**Kick-off: four-wheel off-road robot chassis**

A distributor that supplies universities and small robot builders wants a ready-to-drive chassis. Its customers add their own sensors and electronics, so mounting places must be repeatable and need no drilling. Plan for 500 a year at a middle price: cost matters, but so do field repairs with hand tools.

**Size and load**
- At most 520 long, 400 wide and 240 mm high; at most 4.5 kg without payload.
- Payload 1.5 kg, up to 75 x 55 x 80 mm, inside the body. It is held by M4 screws on a 20 mm grid, four by three, or by 20 mm straps.
- Places for a sensor looking ahead, one looking back, and lamps at both ends.

**Driving, with full payload**
- At least 2.5 m/s on level grass.
- Climb 10 degrees for any length of time.
- Turn on the spot on grass and gravel (grip 0.7), ten seconds in each minute.
- Ground clearance 35 mm under the ends and 80 mm midway between the axles.
- Drive off a 50 mm step.
- Half an hour of mixed driving per charge.

**Supply and control**
- 11.1 V nominal, with 2 A of it available to the payload.
- Charging with the body closed.
- Driven by a 2.4 GHz hand radio.
- A stop control on the outside that works without software and halts the chassis within 2 m from full speed. Releasing it must not restart anything.

**Handling and surroundings**
- Outdoors on dry days, with dust and spray from damp grass.
- A 10 g knock from any side must not shift the battery.
- A hand may lean on the top with 100 N.

We have sheet-metal, machining and assembly shops, and regular suppliers of mouldings, castings, extrusions, printed parts, plastics, coatings, electronics and standard drives.

The designer's answer:

### What the ground asks of each wheel

I size at the limits: 4.5 kg plus 1.5 kg payload is 6.0 kg, or 14.7 N a wheel. With a 130 mm tyre, 330 mm wheelbase and 300 mm track:

- **Slope:** 6.0 × 9.81 × (sin 10° + 0.1 rolling resistance on grass) = 16 N, or 0.26 N m a wheel.
- **Turning on the spot:** 0.7 × 14.7 × 330/√(330² + 300²) × 0.065 = 0.50 N m a wheel.
- **Step:** half the mass falls 50 mm and the tyres give perhaps 20 mm. 3 × 9.81 × 0.07 = 2.1 J on two tyres peaks near 100 N each.

### Turning on the spot without steering parts

| Choice | Option | Result |
|---|---|---|
| Drive | Steered front axle | Cannot turn on the spot |
| | One motor a side, with chain or belt | Each motor must give 2 × 0.50 = 1.0 N m; adds shafts and bearings |
| | **A gear motor at each wheel** | 0.50 N m each, no transmission between wheels |
| Floor | Flat, 48 mm up | Too low midway: 80 mm is asked |
| | Flat, 98 mm up | Motors hang below it, exposed |
| | **Arched** | Low round the motors, high between them |
| Body | Moulded tub | A large tool for 500 a year |
| | **Bent sheet, screwed** | No special tools; panels can be replaced |

The two sides run at different speeds to steer. There is no suspension; the foam-filled tyres take the small bumps. The tyres reach 40 mm beyond the nose and tail panels, so they meet a kerb first.

### Speed against torque

The chosen 12 V motor with 30:1 spur gearing gives 500 rpm, 0.3 N m continuously and 1.05 N m at stall. A 300 rpm version would have more torque but reach only 300/60 × π × 0.13 = 2.0 m/s.

At 500 rpm the slope stays within the continuous rating. The turn exceeds it, so it is short duty. At 0.175 N m/A it draws 2.9 A a motor, against 0.55 A on level grass. Ten seconds in a minute average 1.3 A by heating, under the rated 1.7 A.

The gearbox shaft sits 7 mm off centre. I turn it to the bottom, which puts the gearbox's underside at 65 + 7 − 18.5 = 53.5 mm, 1.5 mm above the side plate's flange on the floor. With the shaft at the top it would be at 39.5 mm, and the belly would have to drop 14 mm, below the clearance asked.

### Carrying an overhung wheel

The wheel hangs on the gearbox's own bush, with the tyre's middle 36 mm beyond the boss. At 100 N the 6 mm shaft sees 3,600 N mm / 21.2 mm³ = 170 MPa. An outboard bearing would relieve it but add a housing at every wheel. The overhang stays open until the step is tested; if shaft or bush fails, each wheel needs that bearing.

A brass hub joins the shaft to the wheel's 12 mm hexagon. Two set screws bear on the shaft's flat. Six M3 × 5 screws hold each gearbox: 2 mm of panel and 3 mm of tapped plate. A 6 mm screw would leave no clearance to the gears.

### A box that closes on its flanges

Each side plate has ten inward flanges, five for the shell and five for the floor. One pattern serves left and right. Steel clinch nuts carry the M5 threads, because 2 mm of tapped aluminium holds only 2.5 turns. Panel holes are 5.8 mm, to take up bend scatter. Four pins in the deck set the plates across; the arch's flanks centre them lengthwise.

The slopes' slot metal bends inward to make two sensor shelves, 148 mm wide and 29 mm deep. In steel of the same thickness, the shell alone would add about 1 kg and break the mass limit.

| Piece | Material | Process and what it asks |
|---|---|---|
| Floor, shell, 2 side plates, battery tray | Aluminium 5052-H32, 2 mm | Laser, bend, powder coat; 2 mm inside radius, reliefs at flange ends |
| Hatch, 4 light covers | Polycarbonate, 5 mm | Routed flat, no forming |
| 4 hubs | Brass C360 | Turned from 15 mm bar, hexagon milled |
| Drive board | FR4, four layers | Etched, machine placed, varnished |
| Motors, wheels, battery, controls, fasteners | – | Bought |

### Payload, battery and wiring on one deck

The battery lies at the front right, the board on the left and the payload behind the battery. The bay has twelve M4 clearance holes on the 20 mm grid and six strap slots. Between the slots it is 85 × 63 mm, with 98 mm to the roof.

With 15 N at mid-span between the screw rows, bending is 15 × 193/4 = 720 N mm. At the slotted section (115 mm of metal left, 77 mm³) that is 9 MPa.

The battery is a three-cell 4 Ah pack rated 30 A. Each side's bridge is limited to 12 A, so the whole draw stays near 27 A. Each motor also has a resettable fuse that holds 1.85 A. A fused 2 A outlet on the board serves the payload. Motor leads run through clips on the arch's flanks to keyed plugs, and no cable crosses a moving joint. The aerial ends under the plastic hatch, since metal would screen it.

The stop button drops three relays: one cuts the supply, two short the motors. Only a separate start button pulls them in again. Stop, start and charge socket sit on the rear slope.

### Building and repairing it

1. Press nuts, pins and standoffs into the panels; screw two motors to each side plate.
2. Lower the side plates over the floor's pins and screw them from below.
3. Fit clips, board and receiver, plug in the motors, then fit tray and battery.
4. Lower the shell with its controls and screw it on; add the light covers.
5. Fit hubs and wheels, plug in battery and controls through the roof, close the hatch.

A wheel comes off with one M4 screw. A motor needs its wheel, its hub and the shell off, and unplugs from the board. The payload comes out before the battery.

### Check against the brief

| Target | Verdict |
|---|---|
| Size | Met: 460 × 359 × 210 mm of 520 × 400 × 240 |
| 4.5 kg | To be weighed with the stronger motors and the brakes: about 4 kg on estimate without them |
| Payload room and fixings | Met once in place; fitting to be tested: an 80 mm high load slides about 16 mm back under the roof's edge, with 2 mm to spare between roof and tray wall |
| Sensors, lamps | Met: two shelves, four lamp places |
| 2.5 m/s | To be tested: (500 × 10.5/12 − 46 for the load)/60 × π × 0.13 = 2.7 m/s with the pack down at 10.5 V, but the rolling resistance is assumed |
| 10 degrees | Motor torque met on even ground: 0.26 of 0.3 N m; the fuses carry 1.5 A and hold less than 1.85 A in a warm body, which has to be worked out |
| Turn on the spot | Motor torque and heating met with all four wheels bearing; not met at 11.1 V or below if only two diagonal ones bear; to be tested on rough gravel, and for the fuses at 2.9 A |
| Clearance 35 / 80 mm | Met: 43 mm under screw heads, 92 mm under the tray's studs |
| 50 mm step | To be tested: shaft and bush |
| Half an hour | To be tested: about 4.5 A on level grass with payload supply, from 4 Ah |
| 11.1 V, 2 A outlet; closed charging | To be tested: both are in the circuit |
| Radio driving | To be tested once the controller's program is written |
| Stop within 2 m | Not met on a steep slope, where it creeps on; on the level to be tested: 6 × 3.4²/65 N = 1.1 m, with a braking force that starts at 65 N and fades with speed; more if tyres slide, as they do above 41 N at grip 0.7 (about 1.2 m) |
| No restart on release | To be tested: in the circuit, only the start button pulls the relays in |
| 10 g on battery | Tray wall met: 23 N at its top edge, 23 × 16/40 mm³ = 9 MPa of 160 at yield; strap to be tested |
| 100 N on top | Hatch met, bends about 0.5 mm: a 98 mm square strip sees 100 × 98/4/408 mm³ = 6 MPa of about 60 at yield; the roof round it to be tested |
| Dust and spray | To be tested: the board is varnished, the body is open; not met by the unsealed gearboxes |
| Hand-tool repair | Met: 2, 3 and 4 mm keys and a cross-head driver undo every screw |
| Middle price | Not costed: to be worked out for 500 a year before release |

Weak spots that must change:

- If only two diagonal wheels bear, a spot turn needs 1.0 N m each. The pack gives 1.05 × 11.1/12 = 0.97 N m at its nominal voltage and 0.92 N m at 10.5 V, so it can stall. All four gear motors must give more torque at the same 500 rpm; their heating, fuses, stop relays and added mass have to be worked out.
- There is no holding brake, so it creeps on a steep slope. Both rear motors need spring-applied brakes that the stop button lets close; their torque, current, mass and room have to be worked out.
- The gearboxes are unsealed. The stronger gear motors must come sealed against dust and spray.

Open points:

- The model that follows still has the weaker, unsealed motors and no brakes.
- All these changes hold up its release, and so does the controller's program, which is still to be written.

design.py (build123d, millimetres) builds the pieces and their assembly, and ends with product, the parts list, where each made piece names the folder of its shop programs. Its other words: bodies: what moves as one, the first standing still; joins: how the copies of a body hold; joints: a tree, each at 0 in the pose drawn; rolls: how it runs on the floor; cables: drawn only; order: each copy with the way it comes from, and how far; show: about six seconds of the product at work; along: threaded on before the wire is fixed; in_place: wound, tied or threaded where it sits; carries: the load of its use; yearly: how many are made in a year; spec: the ratings, loads, sizes and flows of such a product; drives: what moves each axis; tools: tool points with their payload. Part 1 of 2:

FILE: design.py
"""Four-wheel skid-steer off-road chassis: x across, nose toward -y, z up."""
import functools
from copy import deepcopy
from math import atan2, cos, degrees, radians, sin, tan

from build123d import *


# ---------------------------------------------------------------- axes
TRACK = 300
WHEELBASE = 330
TYRE_D = 130
TYRE_W = 59
AXLE_Z = TYRE_D / 2
MOTOR_VOLTS, PACK_VOLTS = 12, 11.1  # the pack runs from 12.6 down to 10.5; the motor's figures are those at 12
RPM, STALL_A = 500, 6
RATED_NM = 0.3  # for any length of time, at 1.7 A
STALL_NM = 1.05  # 6 A x 7.3 mN m/A x 30 x 0.8
PAYLOAD_KG = 1.5

# ---------------------------------------------------------------- panels
SHEET = 2
BEND_R = 2
BODY_W = 220
BODY_L = 380
ROOF_L = 130
ROOF_Z = 200
BELLY_Z = 48
SLOPE = 40  # of both slopes and of the arch's flanks
ARCH_Z = 98
FOOT_Y = 139  # where the arch starts to rise
FLOOR_GAP = 0.5  # floor to nose and tail
CORNER_R = 2
NOSE_Z = ROOF_Z - (BODY_L - ROOF_L) / 2 * tan(radians(SLOPE))
ARCH_Y = FOOT_Y - (ARCH_Z - BELLY_Z) / tan(radians(SLOPE))
DECK_Z = ARCH_Z + SHEET

M5, M5_CLEAR, M5_WIDE = 5, 5.5, 5.8  # the wide holes take up the scatter of the bends
CLINCH_D, CLINCH_H, CLINCH_HOLE_D, CLINCH_SHANK, CLINCH_EDGE = 8.7, 2, 6.4, 0.9, 7.1  # M5 self-clinching nut
PANEL_SCREW_L = 8
COVER_SCREW_L = 10
M4, M4_CLEAR = 4, 4.5
M3, M3_CLEAR, M3_PITCH = 3, 3.4, 0.5

# Flanges of the side plates: length of the bend, pitch of its two screws
FLANGE_W = 21
SCREW_X = 96.5
RELIEF_W = 2
RELIEF_DEPTH = 5
EDGE_GAP = 0.3  # the plate's edge stands back, so that the flanges seat
ROOF_FLANGE = 98, 88
SLOPE_FLANGE = 100, 88
SLOPE_FLANGE_S = 80  # its middle, down the slope
NOSE_FLANGE = 34, 29
NOSE_FLANGE_Z = 72
FOOT_FLANGE = 41, 30  # second screw
FOOT_FLANGE_Y = 162.5
FLANK_FLANGE = 48, 28
DECK_FLANGE = 154, 110  # screws
# Pilot pins in the deck set each side plate across, and the arch's flanks centre it lengthwise
PILOT_D, PILOT_L, PILOT_HOLE_D, PILOT_TIP, PILOT_PITCH, PILOT_SLOT = 4, 8, 4.5, (2.5, 2), 136, (7, 4.2)
NOTCH_DEPTH, NOTCH_LEG = 2.5, 2.5  # at both ends of the shell's bends

# Slopes; S is measured down the slope from the roof's edge
PORT_D, PORT_X, PORT_S = 16.5, 67.5, 21
SLOT_W, SLOT_TOP_S, SLOT_END_S, SLOT_CHAMFER = 152, 46.5, 79.5, 10
SHELF_S, SHELF_L, SHELF_TILT, SHELF_CHAMFER = 77, 29, 7, 9
SHELF_W = SLOT_W - 2 * RELIEF_W
SHELF_HOLE_D = 3
SHELF_HOLES = [(0, 12), (13, 12), (21, 24.5), (66.5, 8.5)]  # each on both sides
SHELF_SLOT_AT, SHELF_SLOT_L, SHELF_SLOT_ANGLE = (42, 16.5), 11, 66

# Nose and tail
LIGHT_X, LIGHT_Z = 50.3, 74.5
LIGHT_L, LIGHT_H, LIGHT_R, LIGHT_PITCH = 62, 13, 2, 52.4
LAMP_WIRE_D, LAMP_WIRE_PITCH, LAMP_WIRE_Z = 2, 28.5, 83
NOSE_HOLE_D = 18

# Roof
CLEAR_T = 5
HATCH_W, HATCH_L, HATCH_R = 176, 114, 4
HATCH_PITCH = 166, 104
OPENING_W, OPENING_L, OPENING_CHAMFER = 160, 98, 8

# Side plates
WINDOW_Y, WINDOW_Z, WINDOW_L, WINDOW_H, WINDOW_CHAMFER = 36.3, 174, 65.5, 17.5, (8.5, 6)
EYE_D, EYE_Y, EYE_Z = 3.5, 63, 189
SLIT_S, SLIT_L, SLIT_W, SLIT_DEPTHS = 71.5, 45, 2, (21.5, 41.5)

# ---------------------------------------------------------------- gear motor, 37 mm class
GEARBOX_D, GEARBOX_L, GEARBOX_PLATE, GEAR_GAP = 37, 24, 3, 1  # the gears run close behind the tapped plate
CAN_D, CAN_L = 34.5, 38
END_BEARING_D, END_BEARING_L = 10, 2.5
TAG_PITCH, TAG_SIZE = 22, (0.5, 3, 6)
SHAFT_OFFSET = 7
SHAFT_D, SHAFT_PLAY, SHAFT_L, SHAFT_FLAT, SHAFT_FLAT_L = 6, 0.03, 21, 5.5, 12
BOSS_D, BOSS_H, BOSS_HOLE_D = 12, 6, 12.5
MOTOR_PCD, MOTOR_SCREWS = 31, 6
MOTOR_SCREW_L = SHEET + GEARBOX_PLATE
MOTOR_X = BODY_W / 2 - SHEET

# ---------------------------------------------------------------- hub: 12 mm hexagon wheel drive
HUB_AF, HUB_L, HUB_D, HUB_HEX_L = 12, 30, 15, 8
HUB_THREAD_L, HUB_TAP_DRILL = 9, 3.3
HUB_CHAMFER, HUB_FACE_D = 0.4, 11
SET_SCREW_Z, SET_SCREW_L = (5, 11), 5
HUB_GAP = 1  # to the gearbox's boss
HUB_X = MOTOR_X + BOSS_H + HUB_GAP
HUB_BORE_L = SHAFT_L - BOSS_H - HUB_GAP  # its flat floor stops on the shaft's end

# ---------------------------------------------------------------- rim of the stock model wheel: 2.2 inch bead, z from the wheel's middle
RIM_W, LIP_D, LIP_T, LIP_W, LIP_STEP = 52, 62, 1.8, 2.8, 0.8
SEAT_D, GROOVE_W = 55, 4.6
RIB_D, RIB_T = 60, 1.2
RIM_WALL, RIM_DRAFT, SLIDE_DRAFT, ROOT_R = 2.3, 0.75, 5, 0.6
SPOKES, SPOKE_W, SPOKE_T, SPOKE_DRAFT, SPOKE_EDGE_R = 7, 6.8, 3.5, 2, 0.6
SPOKE_KNEE_R, SPOKE_TOP_Z, SPOKE_ROOT_Z, NAVE_TOP_Z = 23.5, 24.3, 13, 13.6
STAY_T, STAY_H = 1.8, 5  # rib behind each spoke
NAVE_D, WELL_D, WEB_T = 18.4, 13, 3
SOCKET_AF, SOCKET_L, SOCKET_LEAD = 12.2, 5.5, 0.5  # takes the 12 mm hexagon
WEB_Z = HUB_X + HUB_L - TRACK / 2
BORE_R = SEAT_D / 2 - RIM_WALL

# ---------------------------------------------------------------- its tyre
LUG_H, LUG_DRAFT, TYRE_WALL = 3.5, 12, 2.5
CARCASS_ARCS = (TYRE_D / 2 - LUG_H, 15.5), (15, 85), (40, 106.5)  # crown, shoulder, side wall: radius, angle at its end
TREAD_SHOULDER_R = 16.5
BEAD_START = 102  # angle at which the wall thickens into the bead
BEAD_PLAY = 0.05  # glue line
SEAM_W, SEAM_H = 0.8, 0.5  # round the middle of the tread
PITCHES = 20
# Blocks of one side in one pitch, as (across, along); the other side is the same, turned about the middle
HOOK_BLOCK = [(0.7, 1.6), (1.9, 1.6), (7.2, -0.2), (10.1, 5.4), (13.6, 3.5), (9.6, -5.2), (0.7, -2.2)]
BAR_BLOCK = [(0.7, 1.7), (1.9, 1.7), (6, 0.2), (9.8, -3), (7.7, -6.3), (4.8, -4.2), (0.7, -2.4)]
SHOULDER_BLOCK = [(-7, 1.5), (-3.5, -2.5), (0, 1), (11, 1.5), (11, -2.5), (1, -3.5), (-3.5, -7.5), (-9.5, -1.5)]
SHOULDER_AT, SHOULDER_TILT = (57, 24), 40  # its origin in (r, z), and its lean round the shoulder
SHOULDER_LAG = 7.5  # behind the hook, along the tread
BLOCK_STOCK = 10  # height before the tread's contour is cut
BLOCK_END = 78  # the shoulder blocks end at this angle round the shoulder
# Bars on the side wall in two pitches: angle, middle radius, length, width
SIDE_BARS = [(0, 44, 8, 4), (15, 44, 8, 3.6), (22, 45.5, 5, 3)]
FOAM_W, FOAM_R, FOAM_DRAFT = 34, 8, 1.5  # fills the room between barrel and tread

# ---------------------------------------------------------------- electrics
BATTERY_SIZE, BATTERY_R, BATTERY_AT, PAD_SIZE = (78, 66, 23), 10, (-42, -40), (74, 58, 1.5)  # three 21700 cells side by side
TRAY_PLAY, TRAY_H, STUD_PITCH, STUD_L = 1, 16, 44, 10
CUSHION_SIZE = 50, 10, 1.5  # on each wall of the tray; the pack squeezes it by a third
TRAY_SIZE = [size + 2 * (TRAY_PLAY + SHEET) for size in BATTERY_SIZE[:2]]
TRAY_WALLS = [size - 2 * (BEND_R + SHEET + RELIEF_W) for size in TRAY_SIZE]  # their lengths, along x and y
BATTERY_Z = DECK_Z + SHEET + PAD_SIZE[2]
STRAP_W, STRAP_T, STRAP_SLOT = 20, 1.5, (22, 3)
# Payload bay behind the tray: slots for two straps across and one along, and a grid of M4 holes
BAY_AT, BAY_SLOT_SPAN, BAY_STRAP_PITCH, BAY_GRID = (-38, 37), (88, 66), 36, (20, 20, 4, 3)
BOARD_SIZE, BOARD_T, BOARD_R, BOARD_AT = (70, 150), 1.6, 3, (50, 0)
BOARD_GRID, BOARD_HOLE_D = (59, 68, 2, 3), 4.3
STANDOFF_D, STANDOFF_L = 7.1, 10  # M4 self-clinching standoff, flush with the belly
BOARD_Z = ARCH_Z + STANDOFF_L
# Keyed connectors: length, width, socket height, plug's depth in it, plug's height over it, pins, pitch, pin, hole
XT60 = 15.6, 8.1, 16, 7.5, 9, 2, 7.2, 4.3, 4.5
XT30 = 10.2, 5.2, 9, 5.5, 8, 2, 5, 1.6, 1.8
XH6 = 17.4, 5.8, 7, 5, 2.5, 6, 2.5, 0.7, 0.95
XH4 = 12.4, 5.8, 7, 5, 2.5, 4, 2.5, 0.7, 0.95
SOCKET_WALL, PLUG_GRIP, PIN_L = 0.8, 0.02, 3
# Their places on the board: x, y, turn. The battery's plug has a finger's room, 15, before both broad faces
BATTERY_SOCKET, BUTTON_SOCKET, RADIO_SOCKET = (-28, -47, 270), (-14, 0, 0), (30, 52, 90)
BRIDGE_Y = -21.5, 21.5  # left channel, right channel
MOTOR_SOCKET_X, MOTOR_SOCKET_Y = (14, 24), -7.5  # front motor, rear motor; from the channel's middle
MOTOR_SOCKETS = [(x, y + MOTOR_SOCKET_Y, 270) for y in BRIDGE_Y for x in MOTOR_SOCKET_X]
RECEIVER_SIZE, RECEIVER_AT = (35, 20, 9), (-5, 135)  # on the left side plate: y, z
AERIAL_D, AERIAL_RUN, AERIAL_RISE, AERIAL_LEAN, AERIAL_BEND_R = 1.1, 20, 45, 30, 8  # it ends under the hatch
# Stop, start and charge socket on the rear slope, below its slot: across, and down the slope
STOP_AT, START_AT, JACK_AT, PANEL_PLAY = (0, 134), (75, 116), (-75, 116), 0.2
# 16 mm emergency stop; pairs are diameter and height
STOP_BARREL, STOP_COLLAR, STOP_HEAD, STOP_NUT = (16, 9.5), (20, 5), (30, 14), (20, 4)
STOP_RISE, STOP_TRAVEL, STOP_DEPTH, STOP_COUPLING_L = 27, 4, 28, 6
STOP_BLOCK_W, STOP_BLOCK_L, STOP_TAG = 8.8, 17.8, (2.8, 0.5, 6)
STOP_STEM_R, STOP_TAG_PITCH = 0.41 * STOP_BARREL[0], STOP_BLOCK_L - 1.6 * STOP_TAG[0]
# 16 mm panel push button
BUTTON_BARREL, BUTTON_THREAD_L, BUTTON_DEPTH, BUTTON_HEAD, BUTTON_NUT = 16, 15, 26, (18, 2), (18, 3)
BUTTON_D, BUTTON_H, BUTTON_RAISE, BUTTON_TRAVEL = 12, 2.8, 0.3, 2.5
BUTTON_TAG_PITCH, BUTTON_TAG = 4, (0.5, 2.8, 7)  # three tags; the leads take common and normally open
# 5.5 x 2.5 barrel socket, centre plus
JACK_NECK, JACK_FLATS, JACK_FLANGE, JACK_MOUTH, JACK_NUT = (12, 14), 11, (13.8, 2), (6.3, 10), (14, 4.3)
JACK_PIN_D, JACK_TAG_PITCH, JACK_TAG = 2.45, 4, (2.2, 0.4, 4.5)  # three tags; the leads take pin and sleeve
CLIP_SIZE, CLIP_WALL, CLIP_ROOM = (19, 12), 1.2, (10, 4.2)
CROSS_S = -17  # the wires cross the flanks so far from their middle
MOTOR_WIRE_D, POWER_WIRE_D, BUTTON_WIRE_D, RADIO_WIRE_D = 1.8, 3.5, 1.5, 2.4

BOTTOM = Align.CENTER, Align.CENTER, Align.MIN
TOP = Align.CENTER, Align.CENTER, Align.MAX
ENDS = Rot(0, 0, 0), Rot(0, 0, 180)  # nose and tail; also left and right


# ================================================================ faces of the body
def facing(y, z, angle):
    """A panel's outer face through (y, z), its normal leaning from +z toward the nose by angle."""
    return Plane((0, y, z), x_dir=(1, 0, 0), z_dir=(0, -sin(radians(angle)), cos(radians(angle))))


def along(plane, distance):
    return Plane(plane.location * Pos(0, distance))


def both_ends(plane):
    return [Plane(end * plane.location) for end in ENDS]


def both_sides(points):
    return sorted({(way * x, y) for x, y in points for way in (-1, 1)})


ROOF = facing(0, ROOF_Z, 0)
FRONT_SLOPE = facing(-ROOF_L / 2, ROOF_Z, SLOPE)
REAR_SLOPE = both_ends(FRONT_SLOPE)[1]
NOSE = facing(-BODY_L / 2, 0, 90)
SHELF = facing(*tuple(along(FRONT_SLOPE, -SHELF_S).origin)[1:], SHELF_TILT)
FOOT = facing(-FOOT_FLANGE_Y, BELLY_Z, 180)
FLANK = facing(-(FOOT_Y + ARCH_Y) / 2, (BELLY_Z + ARCH_Z) / 2, 180 + SLOPE)
ARCH = facing(0, ARCH_Z, 180)


def paired(plane, flange):
    """A flange's seat in the front half, and its mirror image in the rear half."""
    y, z, n = plane.origin.Y, plane.origin.Z, plane.z_dir
    return [(plane, *flange), (Plane((0, -y, z), x_dir=(1, 0, 0), z_dir=(0, -n.Y, n.Z)), *flange)]


SHELL_SEATS = [(ROOF, *ROOF_FLANGE), *paired(along(FRONT_SLOPE, -SLOPE_FLANGE_S), SLOPE_FLANGE), *paired(along(NOSE, NOSE_FLANGE_Z), NOSE_FLANGE)]
FLOOR_SEATS = [(ARCH, *DECK_FLANGE), *paired(FLANK, FLANK_FLANGE), *paired(FOOT, FOOT_FLANGE)]


def screw_places(seats):
    return [seat.location * Pos(x, y) for seat, _, pitch in seats for x in (SCREW_X, -SCREW_X) for y in (-pitch / 2, pitch / 2)]


HATCH_SCREWS = [ROOF.location * place for place in GridLocations(*HATCH_PITCH, 2, 2).local_locations]
LIGHT_PLACES = [end * NOSE.location * Pos(x, LIGHT_Z) for end in ENDS for x in (LIGHT_X, -LIGHT_X)]
LIGHT_SCREWS = [place * Pos(x, 0) for place in LIGHT_PLACES for x in (-LIGHT_PITCH / 2, LIGHT_PITCH / 2)]
BOARD_SCREWS = [Pos(*BOARD_AT) * place for place in GridLocations(*BOARD_GRID).local_locations]
TRAY_STUDS = GridLocations(0, STUD_PITCH, 1, 2).local_locations
PILOTS = GridLocations(2 * SCREW_X, PILOT_PITCH, 2, 2).local_locations


def mirrored(half):
    """A line of (y, z) points in the front half, run on through the rear half."""
    return [*half, *[(-y, z) for y, z in reversed(half)]]


SHELL_LINE = mirrored([(-BODY_L / 2, BELLY_Z), (-BODY_L / 2, NOSE_Z), (-ROOF_L / 2, ROOF_Z)])
FLOOR_LINE = mirrored([(-BODY_L / 2 + SHEET + FLOOR_GAP, BELLY_Z), (-FOOT_Y, BELLY_Z), (-ARCH_Y, ARCH_Z)])


def turns(line):
    """Heading of each leg of a line, and the angle by which it turns left at each point."""
    headings = [atan2(b[1] - a[1], b[0] - a[0]) for a, b in zip(line, line[1:])]
    return headings, [0, *[b - a for a, b in zip(headings, headings[1:])], 0]


def parallel(line, distance):
    """The line shifted to its left."""
    headings, angles = turns(line)
    middles = [heading + angle / 2 for heading, angle in zip([headings[0], *headings], angles)]
    return [(y - distance * sin(m) / cos(a / 2), z + distance * cos(m) / cos(a / 2)) for (y, z), m, a in zip(line, middles, angles)]


def bent_section(line, side):
    """Section of a bent sheet with one face on the line and its metal to the left (1) or right (-1)."""
    other = parallel(line, side * SHEET)
    with BuildSketch() as section:
        Polygon(*(line + other[::-1])[::side], align=None)
        for a, b, angle in zip(line, other, turns(line)[1]):
            if angle:
                outer, inner = (a, b) if angle * side > 0 else (b, a)
                fillet(section.vertices().sort_by_distance(outer)[0], BEND_R + SHEET)
                fillet(section.vertices().sort_by_distance(inner)[0], BEND_R)
    return section.sketch


def cut_corners(width, y0, y1, top, bottom=None):
    """Corners of a rectangle with its upper (and lower) corners cut by (across, along)."""
    right = [(width / 2 - bottom[0], y0), (width / 2, y0 + bottom[1])] if bottom else [(width / 2, y0)]
    right += [(width / 2, y1 - top[1]), (width / 2 - top[0], y1)]
    return right + [(-x, y) for x, y in reversed(right)]


# ================================================================ panels
def slope_cutouts():
    with BuildSketch() as cutouts:
        Polygon(*cut_corners(SLOT_W, -SLOT_END_S, -SLOT_TOP_S, (SLOT_CHAMFER, SLOT_CHAMFER)), align=None)
        with Locations(*both_sides([(PORT_X, -PORT_S)])):
            Circle(PORT_D / 2)
    return cutouts.sketch


def shelf_outline(root):
    """The sensor shelf from root to its tip, measured from its bend."""
    with BuildSketch() as shelf:
        Polygon(*cut_corners(SHELF_W, root, SHELF_L, (SHELF_CHAMFER, SHELF_CHAMFER)), align=None)
        with Locations(*both_sides(SHELF_HOLES)):
            Circle(SHELF_HOLE_D / 2, mode=Mode.SUBTRACT)
        for way in (-1, 1):
            with Locations((way * SHELF_SLOT_AT[0], SHELF_SLOT_AT[1])):
                SlotOverall(SHELF_SLOT_L, SHELF_HOLE_D, rotation=way * SHELF_SLOT_ANGLE, mode=Mode.SUBTRACT)
    return shelf.sketch


def nose_cutouts():
    with BuildSketch() as cutouts:
        with Locations((0, LIGHT_Z)):
            Circle(NOSE_HOLE_D / 2)
        with Locations(*both_sides([(LIGHT_X, LAMP_WIRE_Z)])):
            with GridLocations(LAMP_WIRE_PITCH, 0, 2, 1):
                Circle(LAMP_WIRE_D / 2)
    return cutouts.sketch


def roof_opening():
    with BuildSketch() as opening:
        Rectangle(OPENING_W, OPENING_L)
        chamfer(opening.vertices(), OPENING_CHAMFER)
    return opening.sketch


def control_holes():
    """Holes for stop, start and charge socket in the rear slope."""
    with BuildSketch() as holes:
        with Locations((JACK_AT[0], -JACK_AT[1])):
            Circle((JACK_NECK[0] + PANEL_PLAY) / 2)
            Rectangle(2 * JACK_NECK[0], JACK_FLATS + PANEL_PLAY, mode=Mode.INTERSECT)
        for (x, down), barrel in ((STOP_AT, STOP_BARREL[0]), (START_AT, BUTTON_BARREL)):
            with Locations((x, -down)):
                Circle((barrel + PANEL_PLAY) / 2)
    return holes.sketch


def bend_notches():
    """What the notches take from the shell's section."""
    headings = turns(SHELL_LINE)[0]
    with BuildSketch() as notches:
        for corner, before, after in zip(SHELL_LINE[1:], headings, headings[1:]):
            for heading, end in ((before, Align.MAX), (after, Align.MIN)):
                with Locations(Location(corner, degrees(heading))):
                    Rectangle(NOTCH_LEG, 3 * SHEET, align=(end, Align.CENTER))
    return notches.sketch


def make_shell():
    """Nose, slopes, roof and tail in one sheet; the metal of each slot is bent in as a shelf."""
    shelf_root = SLOT_END_S - SHELF_S
    root_line = [tuple(p.origin)[1:] for p in (along(FRONT_SLOPE, -SLOT_END_S), SHELF, along(SHELF, shelf_root))]
    section, root_section = bent_section(SHELL_LINE, -1), bent_section(root_line, -1)
    opening, slope_holes, nose_holes, shelf = roof_opening(), slope_cutouts(), nose_cutouts(), shelf_outline(shelf_root)
    controls, notches = control_holes(), bend_notches()
    with BuildPart() as shell:
        with BuildSketch(Plane.YZ):
            add(section)
        extrude(amount=BODY_W / 2, both=True)
        fillet(shell.edges().filter_by(Axis.Y).group_by(Axis.Z)[0], CORNER_R)
        with BuildSketch(*both_ends(Plane.YZ.offset(BODY_W / 2))):
            add(notches)
        extrude(amount=-NOTCH_DEPTH, mode=Mode.SUBTRACT)
        with BuildSketch(ROOF):
            add(opening)
        with BuildSketch(REAR_SLOPE):
            add(controls)
        with BuildSketch(*both_ends(FRONT_SLOPE)):
            add(slope_holes)
        with BuildSketch(*both_ends(NOSE)):
            add(nose_holes)
        extrude(amount=-SHEET, mode=Mode.SUBTRACT)
        with BuildSketch(*both_ends(Plane.YZ)):
            add(root_section)
        extrude(amount=SHELF_W / 2, both=True)
        with BuildSketch(*both_ends(SHELF)):
            add(shelf)
        extrude(amount=-SHEET)
        with Locations(*screw_places(SHELL_SEATS)):
            Hole(M5_WIDE / 2, SHEET)
        with Locations(*HATCH_SCREWS, *LIGHT_SCREWS):
            Hole(CLINCH_HOLE_D / 2, SHEET)
    return shell.part


def deck_cutouts():
    """Slots and holes in the deck."""
    with BuildSketch() as cutouts:
        with Locations(BATTERY_AT):
            with GridLocations(TRAY_SIZE[0] + STRAP_T, 0, 2, 1):
                RectangleRounded(*STRAP_SLOT, 1, rotation=90)
            with Locations(*TRAY_STUDS):
                Circle(M4_CLEAR / 2)
        with Locations(BAY_AT):
            with GridLocations(BAY_SLOT_SPAN[0], BAY_STRAP_PITCH, 2, 2):
                RectangleRounded(*STRAP_SLOT, 1, rotation=90)
            with GridLocations(0, BAY_SLOT_SPAN[1], 1, 2):
                RectangleRounded(*STRAP_SLOT, 1)
            with GridLocations(*BAY_GRID):
                Circle(M4_CLEAR / 2)
        with Locations(*BOARD_SCREWS):
            Circle(STANDOFF_D / 2)
        with Locations(*PILOTS):
            Circle(PILOT_HOLE_D / 2)
    return cutouts.sketch


def make_floor():
    """Follows the arch from below; its top is the deck for battery, board and payload."""
    section, cutouts = bent_section(FLOOR_LINE, 1), deck_cutouts()
    with BuildPart() as floor:
        with BuildSketch(Plane.YZ):
            add(section)
        extrude(amount=BODY_W / 2, both=True)
        ends = floor.edges().filter_by(Axis.Z).group_by(Axis.Y)
        fillet(ends[0] + ends[-1], CORNER_R)
        with Locations(*screw_places(FLOOR_SEATS)):
            Hole(M5_WIDE / 2, SHEET)
        with BuildSketch(Plane.XY.offset(ARCH_Z)):
            add(cutouts)
        extrude(amount=SHEET, mode=Mode.SUBTRACT)
    return floor.part


def in_side_view(seat):
    """A seat's middle on the flange's outer face, as a place in (y, z) whose own y points outward."""
    middle = seat.origin - seat.z_dir * SHEET
    return Plane((middle.Y, middle.Z, 0), x_dir=(seat.z_dir.Z, -seat.z_dir.Y, 0), z_dir=(0, 0, 1)).location


def side_web():
    """The flat face of a side plate in (y, z), notched where its flanges begin."""
    upper, lower = parallel(SHELL_LINE, -SHEET - EDGE_GAP), parallel(FLOOR_LINE, SHEET + EDGE_GAP)
    corner_y, corner_z = BODY_L / 2 - SHEET - RELIEF_DEPTH, BELLY_Z + SHEET + RELIEF_DEPTH
    corners = [(upper[0][0], lower[0][1]), *lower[1:-1], (upper[-1][0], lower[0][1]), *upper[-2:0:-1]]
    with BuildSketch() as web:
        Polygon(*corners, align=None)
        fillet(web.vertices(), CORNER_R)
        for seat, bend, _ in SHELL_SEATS + FLOOR_SEATS:
            with Locations(in_side_view(seat)):
                Rectangle(bend + 2 * RELIEF_W, 2 * RELIEF_DEPTH, mode=Mode.SUBTRACT)
        with Locations(*both_sides([(corner_y + RELIEF_DEPTH, corner_z - RELIEF_DEPTH)])):
            Rectangle(2 * RELIEF_DEPTH, 2 * RELIEF_DEPTH, mode=Mode.SUBTRACT)  # open box corner
        with Locations(*both_sides([(WINDOW_Y, WINDOW_Z)])):
            Polygon(*cut_corners(WINDOW_L, -WINDOW_H / 2, WINDOW_H / 2, WINDOW_CHAMFER, WINDOW_CHAMFER), align=None, mode=Mode.SUBTRACT)
        with Locations(*both_sides([(EYE_Y, EYE_Z)])):
            Circle(EYE_D / 2, mode=Mode.SUBTRACT)
        for depth in SLIT_DEPTHS:
            middle = FRONT_SLOPE.from_local_coords((0, -SLIT_S, -depth))
            with Locations(*[Location((way * middle.Y, middle.Z), way * SLOPE) for way in (1, -1)]):
                SlotOverall(SLIT_L, SLIT_W, mode=Mode.SUBTRACT)
        with Locations(*both_sides([(WHEELBASE / 2, AXLE_Z)])):
            Circle(BOSS_HOLE_D / 2, mode=Mode.SUBTRACT)
    return web.sketch


def leg_length(bend, pitch):
    """A flange's leg is longer than its bend where the nuts need more edge."""
    return max(bend, pitch + 2 * CLINCH_EDGE)


@functools.cache
def flange(bend, pitch):
    """A flange with its knee, about the middle of its outer edge; the leg points to -x, the plate to -z."""
    root = BEND_R + SHEET
    knee = bent_section([(-root - RELIEF_W, 0), (0, 0), (0, -RELIEF_DEPTH)], -1)
    with BuildPart() as part:
        with BuildSketch(Plane.XZ):
            add(knee)
        extrude(amount=bend / 2, both=True)
        with BuildSketch() as outline:
            with Locations((-FLANGE_W, 0)):
                Rectangle(FLANGE_W - root - RELIEF_W, leg_length(bend, pitch), align=(Align.MIN, Align.CENTER))
            fillet(outline.vertices().group_by(Axis.X)[0], CORNER_R)
            with Locations((SCREW_X - BODY_W / 2, 0)):
                with GridLocations(0, pitch, 1, 2):
                    Circle(CLINCH_HOLE_D / 2, mode=Mode.SUBTRACT)
        extrude(amount=-SHEET)
    return part.part


MOTOR_HOLES = [Pos(0, SHAFT_OFFSET) * place for place in PolarLocations(MOTOR_PCD / 2, MOTOR_SCREWS).local_locations]
SIDE_FACE = Plane.YZ.offset(BODY_W / 2)
SIDE_MOTOR_HOLES = [SIDE_FACE.location * Pos(y, AXLE_Z) * hole for y in (-WHEELBASE / 2, WHEELBASE / 2) for hole in MOTOR_HOLES]


def make_side_plate():
    """One plate serves both sides. It carries two motors, and ten flanges with nuts for shell and floor."""
    web = side_web()
    flanges = [seat.location * Pos(BODY_W / 2, 0, -SHEET) * flange(*sizes) for seat, *sizes in SHELL_SEATS + FLOOR_SEATS]
    with BuildPart() as plate:
        with BuildSketch(SIDE_FACE):
            add(web)
        extrude(amount=-SHEET)
        add(flanges)
        with Locations(*SIDE_MOTOR_HOLES):
            Hole(M3_CLEAR / 2, SHEET)  # 37 mm gearbox face: six M3 on a circle of 31
        with BuildSketch(Plane.XY.offset(DECK_Z)):
            with Locations(*[place for place in PILOTS if place.position.X > 0]):
                SlotOverall(*PILOT_SLOT, rotation=90)  # for the pilot pins
        extrude(amount=SHEET, mode=Mode.SUBTRACT)
    return plate.part


def make_battery_tray():
    """Four walls hold the pack against knocks from any side."""
    sections = [bent_section([(-size / 2, TRAY_H), (-size / 2, 0), (size / 2, 0), (size / 2, TRAY_H)], 1) for size in TRAY_SIZE]
    with BuildPart() as tray:
        for plane, section, wall in zip((Plane.XZ, Plane.YZ), sections, reversed(TRAY_WALLS)):
            with BuildSketch(plane):
                add(section)
            extrude(amount=wall / 2, both=True)
        fillet(tray.edges().group_by(Axis.Z)[-1].group_by(SortBy.LENGTH)[0], CORNER_R)
        with Locations(*TRAY_STUDS):
            Hole(M4 / 2)
    return tray.part


def make_hatch():
    with BuildPart() as hatch:
        with BuildSketch():
            RectangleRounded(HATCH_W, HATCH_L, HATCH_R)
            with GridLocations(*HATCH_PITCH, 2, 2):
                Circle(M5_CLEAR / 2, mode=Mode.SUBTRACT)
        extrude(amount=CLEAR_T)
    return hatch.part


def make_light_cover():
    with BuildPart() as cover:
        with BuildSketch():
            RectangleRounded(LIGHT_L, LIGHT_H, LIGHT_R)
            with GridLocations(LIGHT_PITCH, 0, 2, 1):
                Circle(M5_CLEAR / 2, mode=Mode.SUBTRACT)
        extrude(amount=CLEAR_T)
    return cover.part


# ================================================================ wheels: axis z, outward is +z
def make_hub():
    c, nose = HUB_CHAMFER, (HUB_D - HUB_FACE_D) / 2
    with BuildPart() as hub:
        with BuildSketch(Plane.XZ):
            Polygon((SHAFT_D / 2 + c, 0), (HUB_D / 2 - c, 0), (HUB_D / 2, c), (HUB_D / 2, HUB_L - nose), (HUB_FACE_D / 2, HUB_L),
                    (M4 / 2 + c, HUB_L), (M4 / 2, HUB_L - c), (M4 / 2, HUB_L - HUB_THREAD_L),
                    (HUB_TAP_DRILL / 2, HUB_L - HUB_THREAD_L), (HUB_TAP_DRILL / 2, HUB_BORE_L),
                    (SHAFT_D / 2, HUB_BORE_L), (SHAFT_D / 2, c), align=None)
        revolve(axis=Axis.Z)
        with BuildSketch(Plane.XY.offset(HUB_L)):
            Circle(HUB_D)
            RegularPolygon(HUB_AF / 2, 6, major_radius=False, mode=Mode.SUBTRACT)
        extrude(amount=-HUB_HEX_L, mode=Mode.SUBTRACT)
        with BuildSketch(Plane.XZ):
            with Locations(*[(0, z) for z in SET_SCREW_Z]):
                Circle(M4 / 2)  # tapped M4, over the shaft's flat
        extrude(amount=-HUB_D, mode=Mode.SUBTRACT)
    return hub.part


def make_rim():
    draft, face, lip, seat, rib = tan(radians(RIM_DRAFT)), RIM_W / 2, LIP_D / 2, SEAT_D / 2, RIB_D / 2
    lean, part_z, nave_z = tan(radians(SLIDE_DRAFT)), SPOKE_TOP_Z - SPOKE_T, SPOKE_ROOT_Z - SPOKE_T
    groove = face - LIP_T - GROOVE_W
    outside = [(seat, groove - RIB_T - 2 * lean * (rib - seat)), (rib, groove - RIB_T - lean * (rib - seat)), (rib, groove - lean * (rib - seat)), (seat, groove),
               (seat, face - LIP_T - lean * (lip - seat)), (lip, face - LIP_T), (lip, face - LIP_STEP), (lip - LIP_STEP, face),
               (lip - LIP_W, face), (lip - LIP_W - LIP_STEP / 2, face - LIP_STEP)]
    mouth = face - LIP_STEP
    barrel = [*[(r, -z) for r, z in reversed(outside)], *outside, (BORE_R + draft * (mouth - part_z), mouth), (BORE_R, part_z), (BORE_R + draft * (mouth + part_z), -mouth)]
    nave_r, socket_z = NAVE_D / 2, WEB_Z - SOCKET_L
    nave = [(M4_CLEAR / 2, WEB_Z + WEB_T), (M4_CLEAR / 2, socket_z), (nave_r - draft * (nave_z - socket_z), socket_z), (nave_r, nave_z), (nave_r - 2 * draft * SPOKE_T, NAVE_TOP_Z),
            (WELL_D / 2, NAVE_TOP_Z), (WELL_D / 2 - draft * (NAVE_TOP_Z - WEB_Z - WEB_T), WEB_Z + WEB_T)]
    inner, outer = nave_r - RIM_WALL / 2, BORE_R + RIM_WALL / 2
    dish = (SPOKE_TOP_Z - SPOKE_ROOT_Z) / (SPOKE_KNEE_R - nave_r)
    front = [(inner, SPOKE_ROOT_Z - dish * (nave_r - inner)), (SPOKE_KNEE_R, SPOKE_TOP_Z), (outer, SPOKE_TOP_Z)]
    with BuildPart() as spoke:
        with BuildSketch(Plane.XY.offset(nave_z - 1)):
            Rectangle(LIP_D / 2, SPOKE_W, align=(Align.MIN, Align.CENTER))
        extrude(amount=SPOKE_TOP_Z - nave_z + 2, taper=SPOKE_DRAFT)
        with BuildSketch(Plane.XZ):
            Polygon(*[(r, z - SPOKE_T) for r, z in front], *reversed(front), align=None)
        revolve(axis=Axis.Z, mode=Mode.INTERSECT)
        flanks = spoke.faces().sort_by(Axis.Y)
        fillet([edge for flank in (flanks[0], flanks[-1]) for edge in flank.edges().filter_by(lambda e: e.center().Z > SPOKE_TOP_Z - 0.1)
                + flank.edges().sort_by(SortBy.LENGTH)[-2:].sort_by(Axis.Z)[-1:]], SPOKE_EDGE_R)
    with BuildPart() as stay:
        with BuildSketch(Plane.XY.offset(SPOKE_TOP_Z)):
            Rectangle(LIP_D / 2, STAY_T + 2 * draft * SPOKE_T, align=(Align.MIN, Align.CENTER))
        extrude(amount=nave_z - 1 - STAY_H - SPOKE_TOP_Z, taper=RIM_DRAFT)
        with BuildSketch(Plane.XZ):
            Polygon(*[(r, z - SPOKE_T - STAY_H) for r, z in front], *[(r, z - SPOKE_T / 2) for r, z in reversed(front)], align=None)
        extrude(amount=SPOKE_W, both=True, mode=Mode.INTERSECT)
    with BuildPart() as rim:
        with BuildSketch(Plane.XZ) as section:
            Polygon(*barrel, align=None)
            Polygon(*nave, align=None)
            fillet([*section.vertices().filter_by_position(Axis.X, seat - 0.01, seat + 0.01), section.vertices().sort_by_distance(nave[-1])[0]], ROOT_R)
        revolve(axis=Axis.Z)
        with PolarLocations(0, SPOKES):
            add([spoke.part, stay.part])
        with BuildSketch(Plane.XY.offset(socket_z)):
            RegularPolygon(SOCKET_AF / 2 + draft * SOCKET_L, 6, major_radius=False)
        extrude(amount=SOCKET_L, taper=RIM_DRAFT, mode=Mode.SUBTRACT)
        with BuildSketch(Plane.XY.offset(socket_z)):
            RegularPolygon(SOCKET_AF / 2 + SOCKET_LEAD, 6, major_radius=False)
        extrude(amount=SOCKET_LEAD, taper=45, mode=Mode.SUBTRACT)
    return rim.part


def arc_chain(crown_r, arcs):
    """Tangent arcs in (r, z) from the crown toward the bead: start, middle and end of each."""
    chain, (r, z), begin = [], (crown_r, 0), 0
    for radius, end in arcs:
        centre = r - radius * cos(radians(begin)), z - radius * sin(radians(begin))
        chain.append([(centre[0] + radius * cos(radians(a)), centre[1] + radius * sin(radians(a))) for a in (begin, (begin + end) / 2, end)])
        (r, z), begin = chain[-1][-1], end
    return chain


def carcass(depth, last=180):
    """The carcass at a depth under its outer face, as far round as the angle last."""
    arcs = CARCASS_ARCS if last > CARCASS_ARCS[1][1] else CARCASS_ARCS[:2]
    return arc_chain(TYRE_D / 2 - LUG_H - depth, [(radius - depth, min(end, last)) for radius, end in arcs])


def tyre_section(outer, inner, closing):
    """A symmetric section between two chains of arcs, closed at each end through the given points."""
    with BuildSketch() as section:
        with BuildLine():
            for chain in (outer, inner):
                ThreePointArc((chain[0][2][0], -chain[0][2][1]), chain[0][0], chain[0][2])
            for way in (1, -1):
                for arc in outer[1:] + inner[1:]:
                    ThreePointArc(*[(r, way * z) for r, z in arc])
                Polyline(*[(r, way * z) for r, z in (outer[-1][2], *closing, inner[-1][2])])
        make_face()
    return section.sketch


def tread_block(outline):
    """A block standing along z, with its outline half way up the tread."""
    with BuildPart() as block:
        with BuildSketch(Plane.XY.offset(LUG_H)):
            Polygon(*reversed(outline), align=None)
        extrude(amount=-BLOCK_STOCK)
        draft(block.faces().filter_by(Plane.XY, reverse=True), Plane.XY, LUG_DRAFT)
    return block.part


@functools.cache
def make_tyre():
    """Hollow tyre; its beads lie in the rim's grooves."""
    bead_r, lip_z = SEAT_D / 2 + BEAD_PLAY, RIM_W / 2 - LIP_T - BEAD_PLAY
    groove_z = RIM_W / 2 - LIP_T - GROOVE_W + BEAD_PLAY
    outer, inner = carcass(0), carcass(TYRE_WALL, BEAD_START)
    heel_z = lip_z - tan(radians(SLIDE_DRAFT)) * (LIP_D - SEAT_D) / 2
    bead = [(LIP_D / 2 + 2 * BEAD_PLAY, lip_z), (bead_r + ROOT_R, heel_z), (bead_r, heel_z - ROOT_R), (bead_r, groove_z + ROOT_R), (bead_r + ROOT_R, groove_z), (LIP_D / 2, groove_z)]
    crown, crown_end = CARCASS_ARCS[0]
    tips = arc_chain(TYRE_D / 2, [(crown + LUG_H, crown_end), (TREAD_SHOULDER_R, BLOCK_END)])
    wall, layer = tyre_section(outer, inner, bead), tyre_section(tips, carcass(TYRE_WALL / 2, BLOCK_END), [])
    step = 360 / PITCHES
    lag = SHOULDER_LAG / (TYRE_D / 2) / radians(1)
    with BuildPart() as tread_layer:
        with BuildSketch(Plane.XZ):
            add(layer)
        revolve(axis=Axis.Z)
    on_crown = Plane((TYRE_D / 2 - LUG_H / 2, 0, 0), x_dir=(0, 0, 1), z_dir=(1, 0, 0)).location
    on_shoulder = Pos(SHOULDER_AT[0], 0, SHOULDER_AT[1]) * Rot(0, -SHOULDER_TILT, 0) * Location((0, 0, 0), on_crown.orientation)
    with BuildPart() as pitch:
        for block, place, angle in ((HOOK_BLOCK, on_crown, 0), (BAR_BLOCK, on_crown, step / 2), (SHOULDER_BLOCK, on_shoulder, lag)):
            with Locations(*[Rot(turn, 0, 0) * Rot(0, 0, angle) * place for turn in (0, 180)]):
                add(tread_block(block))
        add(tread_layer.part, mode=Mode.INTERSECT)
    with BuildPart() as bars:
        with BuildSketch(*[Plane(Rot(turn, 0, 0) * Pos(0, 0, TYRE_W / 2)) for turn in (0, 180)]):
            for angle, middle, length, width in SIDE_BARS:
                with PolarLocations(middle, 1, angle):
                    Rectangle(length, width)
        extrude(amount=-LUG_H)
    with BuildPart() as tyre:
        with BuildSketch(Plane.XZ):
            add(wall)
            with Locations((crown, 0)):
                Rectangle(2 * SEAM_H, SEAM_W)
        revolve(axis=Axis.Z)
        add([Rot(0, 0, k * step) * deepcopy(part) for part, every in ((pitch.part, 1), (bars.part, 2)) for k in range(0, PITCHES, every)])
    return tyre.part


def make_mirror_tyre():
    """The same tread in the other hand."""
    return mirror(make_tyre(), Plane.XY)


def make_foam_insert():
    """Sits on the barrel between the rim's ribs and bears the tread."""
    crown_r, mouth_r = carcass(TYRE_WALL)[0][0][0], SEAT_D / 2 + tan(radians(FOAM_DRAFT)) * FOAM_W / 2
    edge_r = crown_r - (FOAM_W / 2) ** 2 / (2 * crown_r) - 0.3
    with BuildPart() as foam:
        with BuildSketch(Plane.XZ) as section:
            with BuildLine():
                ThreePointArc((edge_r, -FOAM_W / 2), (crown_r, 0), (edge_r, FOAM_W / 2))
                Polyline((edge_r, FOAM_W / 2), (mouth_r, FOAM_W / 2), (SEAT_D / 2, 0), (mouth_r, -FOAM_W / 2), (edge_r, -FOAM_W / 2))
            make_face()
            fillet(section.vertices().group_by(Axis.X)[-1], FOAM_R)
            fillet(section.vertices().group_by(Axis.X)[1], FOAM_R / 2)
        revolve(axis=Axis.Z)
    return foam.part


# ================================================================ drive board
def pin_places(connector):
    pins, pitch = connector[5:7]
    return [((k - (pins - 1) / 2) * pitch, 0) for k in range(pins)]


def on_board(place):
    return Location(place[:2], place[2])


SOCKETS = [(XT60, BATTERY_SOCKET), (XH6, BUTTON_SOCKET), *[(XT30, place) for place in MOTOR_SOCKETS], (XH4, RADIO_SOCKET)]


def make_drive_board():
    with BuildPart() as board:
        with BuildSketch():
            RectangleRounded(*BOARD_SIZE, BOARD_R)
            with GridLocations(*BOARD_GRID):
                Circle(BOARD_HOLE_D / 2, mode=Mode.SUBTRACT)
            for connector, place in SOCKETS:
                with Locations(on_board(place)):
                    with Locations(*pin_places(connector)):
                        Circle(connector[8] / 2, mode=Mode.SUBTRACT)
        extrude(amount=BOARD_T)
    return board.part


# ================================================================ bought parts
def make_gear_motor():
    """Gearbox and motor; the shaft's axis is z, the mounting face z = 0."""
    back = -GEARBOX_L - CAN_L
    with BuildPart() as motor:
        with Locations((0, SHAFT_OFFSET, 0)):
            Cylinder(GEARBOX_D / 2, GEARBOX_PLATE, align=TOP)
            chamfer(motor.edges().filter_by(GeomType.CIRCLE).sort_by(Axis.Z)[-1], 0.6)
            Cylinder(GEARBOX_D / 2 - 0.6, GEARBOX_L, align=TOP)
        with Locations((0, SHAFT_OFFSET, -GEARBOX_L)):
            Cylinder(GEARBOX_D / 2, GEARBOX_PLATE, align=BOTTOM)
            Cylinder(CAN_D / 2, CAN_L, align=TOP)
        fillet(motor.edges().filter_by(GeomType.CIRCLE).sort_by(Axis.Z)[0], 2)
        with Locations((0, SHAFT_OFFSET, back)):
            Cylinder(END_BEARING_D / 2, END_BEARING_L, align=TOP)
            with GridLocations(TAG_PITCH, 0, 2, 1):
                Box(*TAG_SIZE, align=TOP)
        with Locations(*MOTOR_HOLES):
            Hole(M3 / 2, GEARBOX_PLATE + GEAR_GAP)
        Cylinder(BOSS_D / 2, BOSS_H, align=BOTTOM)
        Cylinder(SHAFT_D / 2 + SHAFT_PLAY / 2, 2 * BOSS_H, mode=Mode.SUBTRACT)  # bronze bush
    return motor.part


def make_motor_shaft():
    with BuildPart() as shaft:
        with Locations((0, 0, SHAFT_L)):
            Cylinder((SHAFT_D - SHAFT_PLAY) / 2, SHAFT_L + BOSS_H - 0.1, align=TOP)
        chamfer(shaft.edges().sort_by(Axis.Z)[-1], 0.4)
        with Locations((0, SHAFT_FLAT - SHAFT_D / 2, SHAFT_L)):
            Box(SHAFT_D, SHAFT_D, SHAFT_FLAT_L, align=(Align.CENTER, Align.MIN, Align.MAX), mode=Mode.SUBTRACT)
    return shaft.part


def make_cap_screw(d, length, head_d, key):
    """ISO 4762."""
    with BuildPart() as screw:
        Cylinder(head_d / 2, d, align=BOTTOM)
        chamfer(screw.edges().sort_by(Axis.Z)[-1], d / 10)
        Cylinder(d / 2, length, align=TOP)
        chamfer(screw.edges().sort_by(Axis.Z)[0], d * 0.12)
        with BuildSketch(Plane.XY.offset(d)):
            RegularPolygon(key / 2, 6, major_radius=False)
        extrude(amount=-0.55 * d, mode=Mode.SUBTRACT)
    return screw.part


def make_pan_screw(d=M3, length=MOTOR_SCREW_L, head_d=5.6, head_h=2.4):
    """ISO 7045."""
    with BuildPart() as screw:
        Cylinder(head_d / 2, head_h, align=BOTTOM)
        fillet(screw.edges().sort_by(Axis.Z)[-1], head_h / 2)
        Cylinder(d / 2, length, align=TOP)
        chamfer(screw.edges().sort_by(Axis.Z)[0], d * 0.12)
        with Locations((0, 0, head_h)):
            with PolarLocations(0, 2, angular_range=180):
                Box(d, d / 5, head_h / 2, align=TOP, mode=Mode.SUBTRACT)
    return screw.part


def make_set_screw(key=2):
    """ISO 4026."""
    with BuildPart() as screw:
        Cylinder(M4 / 2, SET_SCREW_L, align=TOP)
        chamfer(screw.edges().sort_by(Axis.Z)[0], M4 * 0.12)
        with BuildSketch():
            RegularPolygon(key / 2, 6, major_radius=False)
        extrude(amount=-1.5, mode=Mode.SUBTRACT)
    return screw.part


WASHER = 4.3, 9, 0.8  # ISO 7089 M4


def make_washer():
    with BuildPart() as washer:
        Cylinder(WASHER[1] / 2, WASHER[2], align=BOTTOM)
        Hole(WASHER[0] / 2)
    return washer.part


def make_clinch_nut():
    """Its body stands on the sheet at z = 0."""
    with BuildPart() as nut:
        Cylinder(CLINCH_D / 2, CLINCH_H, align=BOTTOM)
        Cylinder(CLINCH_HOLE_D / 2, CLINCH_SHANK, align=TOP)
        Hole(M5 / 2)
    return nut.part


def make_standoff():
    with BuildPart() as standoff:
        Cylinder(STANDOFF_D / 2, STANDOFF_L, align=BOTTOM)
        Hole(M4 / 2)
    return standoff.part


def make_stud():
    """Self-clinching; its head lies flush with the sheet's far face, z = 0."""
    with BuildPart() as stud:
        Cylinder(M4 / 2, STUD_L, align=BOTTOM)
        chamfer(stud.edges().sort_by(Axis.Z)[-1], M4 * 0.12)
    return stud.part


def make_lock_nut(across_flats=7, hexagon_h=3.2, collar_d=6.6, height=5):
    """ISO 10511 M4."""
    with BuildPart() as nut:
        with BuildSketch():
            RegularPolygon(across_flats / 2, 6, major_radius=False)
        extrude(amount=hexagon_h)
        Cylinder(collar_d / 2, height, align=BOTTOM)
        chamfer(nut.edges().filter_by(GeomType.CIRCLE).sort_by(Axis.Z)[-1], 0.5)
        Hole(M4 / 2)
    return nut.part


def make_pilot_pin():
    """Its tapered tip leads into the side plate."""
    with BuildPart() as pin:
        with BuildSketch(Plane.XZ):
            Polygon((0, 0), (PILOT_HOLE_D / 2, 0), (PILOT_HOLE_D / 2, SHEET), (PILOT_D / 2, SHEET),
                    (PILOT_D / 2, PILOT_L - PILOT_TIP[1]), (PILOT_TIP[0] / 2, PILOT_L), (0, PILOT_L), align=None)
        revolve(axis=Axis.Z)
    return pin.part


def keyed_outline(connector, inset):
    """A connector's outline; two cut corners let it mate one way only."""
    length, width = connector[0] - 2 * inset, connector[1] - 2 * inset
    return [(-y, x) for x, y in cut_corners(width, -length / 2, length / 2, (width / 4, width / 4))]


def make_socket(connector):
    height, depth, pin_d = connector[2], connector[3], connector[7]
    with BuildPart() as socket:
        with BuildSketch():
            Polygon(*keyed_outline(connector, 0), align=None)
        extrude(amount=height)
        with BuildSketch(Plane.XY.offset(height)):
            Polygon(*keyed_outline(connector, SOCKET_WALL), align=None)
        extrude(amount=-depth, mode=Mode.SUBTRACT)
        with Locations(*pin_places(connector)):
            Cylinder(pin_d / 2, PIN_L, align=TOP)
    return socket.part


def make_plug(connector):
    """Its shoulder, at z = 0, rests on the socket's mouth."""
    with BuildPart() as plug:
        with BuildSketch():
            Polygon(*keyed_outline(connector, 0), align=None)
        extrude(amount=connector[4])
        with BuildSketch():
            Polygon(*keyed_outline(connector, SOCKET_WALL - PLUG_GRIP), align=None)
        extrude(amount=0.5 - connector[3])
    return plug.part


def make_battery():
    with BuildPart() as battery:
        Box(*BATTERY_SIZE, align=BOTTOM)
        fillet(battery.edges().filter_by(Axis.X), BATTERY_R)
    return battery.part


def make_battery_pad():
    with BuildPart() as pad:
        with BuildSketch():
            RectangleRounded(*PAD_SIZE[:2], 3)
        extrude(amount=PAD_SIZE[2])
    return pad.part


def make_cushion():
    with BuildPart() as cushion:
        Box(*CUSHION_SIZE, align=BOTTOM)
    return cushion.part


def make_receiver():
    """Its taped face is z = 0; the aerial leaves its end and rises toward -y."""
    end, middle = -RECEIVER_SIZE[0] / 2, RECEIVER_SIZE[2] / 2
    with BuildPart() as receiver:
        Box(*RECEIVER_SIZE, align=BOTTOM)
        fillet(receiver.edges().filter_by(Axis.X), 1)
        with BuildLine():
            FilletPolyline((end, 0, middle), (end - AERIAL_RUN, 0, middle), (end - AERIAL_RUN, -AERIAL_RISE, middle + AERIAL_LEAN), radius=AERIAL_BEND_R)
        with BuildSketch(Plane.YZ.offset(end)):
            with Locations((0, middle)):
                Circle(AERIAL_D / 2)
        sweep()
    return receiver.part


def make_strap():
    """Hook-and-loop strap round battery and tray and under the deck, whose top is z = 0."""
    width, height = TRAY_SIZE[0], BATTERY_Z + BATTERY_SIZE[2] - DECK_Z
    with BuildPart() as strap:
        with BuildSketch(Plane.XZ):
            with Locations((0, (height - SHEET) / 2)):
                RectangleRounded(width + 2 * STRAP_T, height + SHEET + 2 * STRAP_T, 2 + STRAP_T)
                RectangleRounded(width, height + SHEET, 2, mode=Mode.SUBTRACT)
        extrude(amount=STRAP_W / 2, both=True)
    return strap.part


def make_clip():
    """Self-adhesive clip; wires run along y under its arm."""
    width, height = CLIP_ROOM
    with BuildPart() as clip:
        Box(*CLIP_SIZE, CLIP_WALL, align=BOTTOM)
        with Locations((0, 0, CLIP_WALL)):
            Box(width + 2 * CLIP_WALL, CLIP_SIZE[1] / 2, height + CLIP_WALL, align=BOTTOM)
            Box(width, CLIP_SIZE[1], height, align=BOTTOM, mode=Mode.SUBTRACT)
        with Locations((width / 2, 0, CLIP_WALL)):
            Box(4 * CLIP_WALL, CLIP_SIZE[1], CLIP_WALL, align=BOTTOM, mode=Mode.SUBTRACT)
    return clip.part


def make_stop_body():
    """Emergency stop; its collar seats on the panel at z = 0."""
    with BuildPart() as body:
        Cylinder(STOP_COLLAR[0] / 2, STOP_COLLAR[1], align=BOTTOM)
        fillet(body.edges().group_by(Axis.Z)[-1], 1.2)
        Cylinder(STOP_BARREL[0] / 2, STOP_BARREL[1], align=TOP)
        with Locations((0, 0, STOP_COLLAR[1])):
            Hole(STOP_STEM_R + 0.15, STOP_TRAVEL + 1)
    return body.part


def make_stop_head():
    arrow_r = 0.19 * STOP_HEAD[0]
    with BuildPart() as head:
        with Locations((0, 0, STOP_RISE)):
            Cylinder(STOP_HEAD[0] / 2, STOP_HEAD[1], align=TOP)
        fillet(head.edges().group_by(Axis.Z)[-1], STOP_HEAD[1] / 2)
        fillet(head.edges().group_by(Axis.Z)[0], 1.5)
        with Locations((0, 0, STOP_COLLAR[1] - 0.8)):
            Cylinder(STOP_STEM_R, STOP_RISE - STOP_COLLAR[1] - 2, align=BOTTOM)
        with BuildSketch(Plane.XY.offset(STOP_RISE)):  # arrows that show the way to turn
            for angle in (0, 120, 240):
                SlotArc(CenterArc((0, 0), arrow_r, angle, 60), 0.035 * STOP_HEAD[0])
            with PolarLocations(arrow_r, 3):
                RegularPolygon(0.07 * STOP_HEAD[0], 3, rotation=30)
        extrude(amount=-0.7, mode=Mode.SUBTRACT)
    return head.part


def make_stop_nut():
    with BuildPart() as nut:
        with BuildSketch(Plane.XY.offset(-SHEET)):
            Circle(STOP_NUT[0] / 2)
            with PolarLocations(STOP_NUT[0] / 2, 12):
                Circle(1, mode=Mode.SUBTRACT)
            Circle(STOP_BARREL[0] / 2, mode=Mode.SUBTRACT)
        extrude(amount=-STOP_NUT[1])
    return nut.part

def make_stop_contacts():
    """The contact blocks, clipped on the barrel's end from behind."""
    with BuildPart() as contacts:
        with Locations((0, 0, -STOP_BARREL[1])):
            Box(STOP_COLLAR[0], STOP_COLLAR[0], STOP_COUPLING_L, align=TOP)
            fillet(contacts.edges().filter_by(Axis.Z), 2)
            with GridLocations(STOP_BLOCK_W, 0, 2, 1):
                Box(STOP_BLOCK_W - 0.3, STOP_BLOCK_L, STOP_DEPTH - STOP_BARREL[1], align=TOP)
        with Locations((0, 0, -STOP_DEPTH)):
            with GridLocations(STOP_BLOCK_W, STOP_TAG_PITCH, 2, 2):
                Box(*STOP_TAG, align=TOP)
    return contacts.part


def make_charge_socket():
    """Its flange seats on the panel at z = 0."""
    with BuildPart() as socket:
        Cylinder(JACK_NECK[0] / 2, JACK_NECK[1], align=TOP)
        Box(2 * JACK_NECK[0], JACK_FLATS, JACK_NECK[1], align=TOP, mode=Mode.INTERSECT)
        Cylinder(JACK_FLANGE[0] / 2, JACK_FLANGE[1], align=BOTTOM)
        chamfer(socket.edges().group_by(Axis.Z)[-1], 0.5)
        with Locations((0, 0, JACK_FLANGE[1])):
            Hole(JACK_MOUTH[0] / 2, JACK_MOUTH[1])
    return socket.part


def make_charge_contacts():
    """The socket's centre pin, and its tags with their eyes."""
    with BuildPart() as metal:
        with Locations((0, 0, JACK_FLANGE[1] - JACK_MOUTH[1])):
            Cylinder(JACK_PIN_D / 2, JACK_MOUTH[1] - 1, align=BOTTOM)
        fillet(metal.edges().group_by(Axis.Z)[-1], 0.3 * JACK_PIN_D)
        with Locations((0, 0, -JACK_NECK[1])):
            with GridLocations(0, JACK_TAG_PITCH, 1, 3):
                Box(*JACK_TAG, align=TOP)
        with Locations((0, 0, -JACK_NECK[1] - 0.65 * JACK_TAG[2])):
            Cylinder(0.28 * JACK_TAG[0], JACK_NECK[0], rotation=(90, 0, 0), mode=Mode.SUBTRACT)
    return metal.part


def make_button_body():
    """Momentary push button; its head seats on the panel at z = 0."""
    with BuildPart() as body:
        Cylinder(BUTTON_HEAD[0] / 2, BUTTON_HEAD[1], align=BOTTOM)
        chamfer(body.edges().sort_by(Axis.Z)[-1], 0.8)
        Cylinder(BUTTON_BARREL / 2, BUTTON_THREAD_L, align=TOP)
        Cylinder(BUTTON_BARREL / 2 - 1, BUTTON_DEPTH, align=TOP)
        with Locations((0, 0, -BUTTON_DEPTH)):
            with GridLocations(BUTTON_TAG_PITCH, 0, 3, 1):
                Box(*BUTTON_TAG, align=TOP)
        with Locations((0, 0, BUTTON_HEAD[1])):
            Hole(BUTTON_D / 2 + 0.1, BUTTON_H - BUTTON_RAISE + BUTTON_TRAVEL + 0.1)
    return body.part


def make_button():
    with BuildPart() as button:
        with Locations((0, 0, BUTTON_HEAD[1] + BUTTON_RAISE)):
            Cylinder(BUTTON_D / 2, BUTTON_H, align=TOP)
        fillet(button.edges().sort_by(Axis.Z)[-1], 0.25)
    return button.part


def make_panel_nut(thread_d, across_flats, height):
    with BuildPart() as nut:
        with BuildSketch():
            RegularPolygon(across_flats / 2, 6, major_radius=False)
            Circle(thread_d / 2, mode=Mode.SUBTRACT)
        extrude(amount=-height)
    return nut.part


# ================================================================ places
# Each wheel: side (1 is left), end (-1 is front), turn of its rim, turn of its tyre
WHEELS = {"front left": (1, -1, -40, 3), "rear left": (1, 1, -22, 3), "front right": (-1, -1, 10, 2), "rear right": (-1, 1, 30, 8)}


def axle(wheel, x):
    """A place on a wheel's axis, x from the middle: z outward, y up."""
    side, end = WHEELS[wheel][:2]
    return Plane((side * x, end * WHEELBASE / 2, AXLE_Z), x_dir=(0, side, 0), z_dir=(side, 0, 0)).location


def with_rim(wheel, x):
    return axle(wheel, x) * Rot(0, 0, WHEELS[wheel][2])


def with_tyre(wheel):
    return axle(wheel, TRACK / 2) * Rot(0, 0, WHEELS[wheel][3])


def socket_place(place):
    return Pos(*BOARD_AT, BOARD_Z + BOARD_T) * on_board(place)


def plug_place(connector, place):
    return socket_place(place) * Pos(0, 0, connector[2])


def behind(place, sheets):
    """The seat of a nut, so many sheets behind a screw's head."""
    return place * Pos(0, 0, -sheets * SHEET) * Rot(180, 0, 0)


def flange_nuts(side):
    return [side * behind(place, 2) for place in screw_places(SHELL_SEATS + FLOOR_SEATS) if place.position.X > 0]


COVER_NUTS = [behind(place, 1) for place in LIGHT_SCREWS + HATCH_SCREWS]
WASHER_X = HUB_X + HUB_L + WEB_T
STOP_PLACE, START_PLACE, JACK_PLACE = [REAR_SLOPE.location * Pos(x, -down) for x, down in (STOP_AT, START_AT, JACK_AT)]
STUD_PLACES = [Pos(*BATTERY_AT, DECK_Z + SHEET) * place * Rot(180, 0, 0) for place in TRAY_STUDS]
CUSHION_PLACES = [Pos(*BATTERY_AT, DECK_Z + TRAY_H - CUSHION_SIZE[1] / 2) * Rot(0, 0, 90 * k) * Pos(0, TRAY_SIZE[1 - k % 2] / 2 - SHEET) * Rot(90, 0, 0) for k in range(4)]
RECEIVER_PLACE = Plane((MOTOR_X, *RECEIVER_AT), x_dir=(0, 1, 0), z_dir=(-1, 0, 0)).location
INNER_FLANK = facing(*tuple(FLANK.offset(-SHEET).origin)[1:], SLOPE)
LANE_X = {end: BOARD_AT[0] + x for end, x in zip((-1, 1), MOTOR_SOCKET_X)}  # the motors' wires run in line with their sockets
CLIP_PLACES = [turn * INNER_FLANK.location * place for turn, end in zip(ENDS, LANE_X) for place in (Pos(0, CROSS_S) * Rot(0, 0, 90), Pos(-end * LANE_X[end], 0))]

if __name__ == "__main__":
    side_plate, light_cover = make_side_plate(), make_light_cover()
    motor, shaft, hub, rim, foam = make_gear_motor(), make_motor_shaft(), make_hub(), make_rim(), make_foam_insert()
    tyre, mirror_tyre = make_tyre(), make_mirror_tyre()
    panel_screw, cover_screw = make_cap_screw(M5, PANEL_SCREW_L, 8.5, 4), make_cap_screw(M5, COVER_SCREW_L, 8.5, 4)
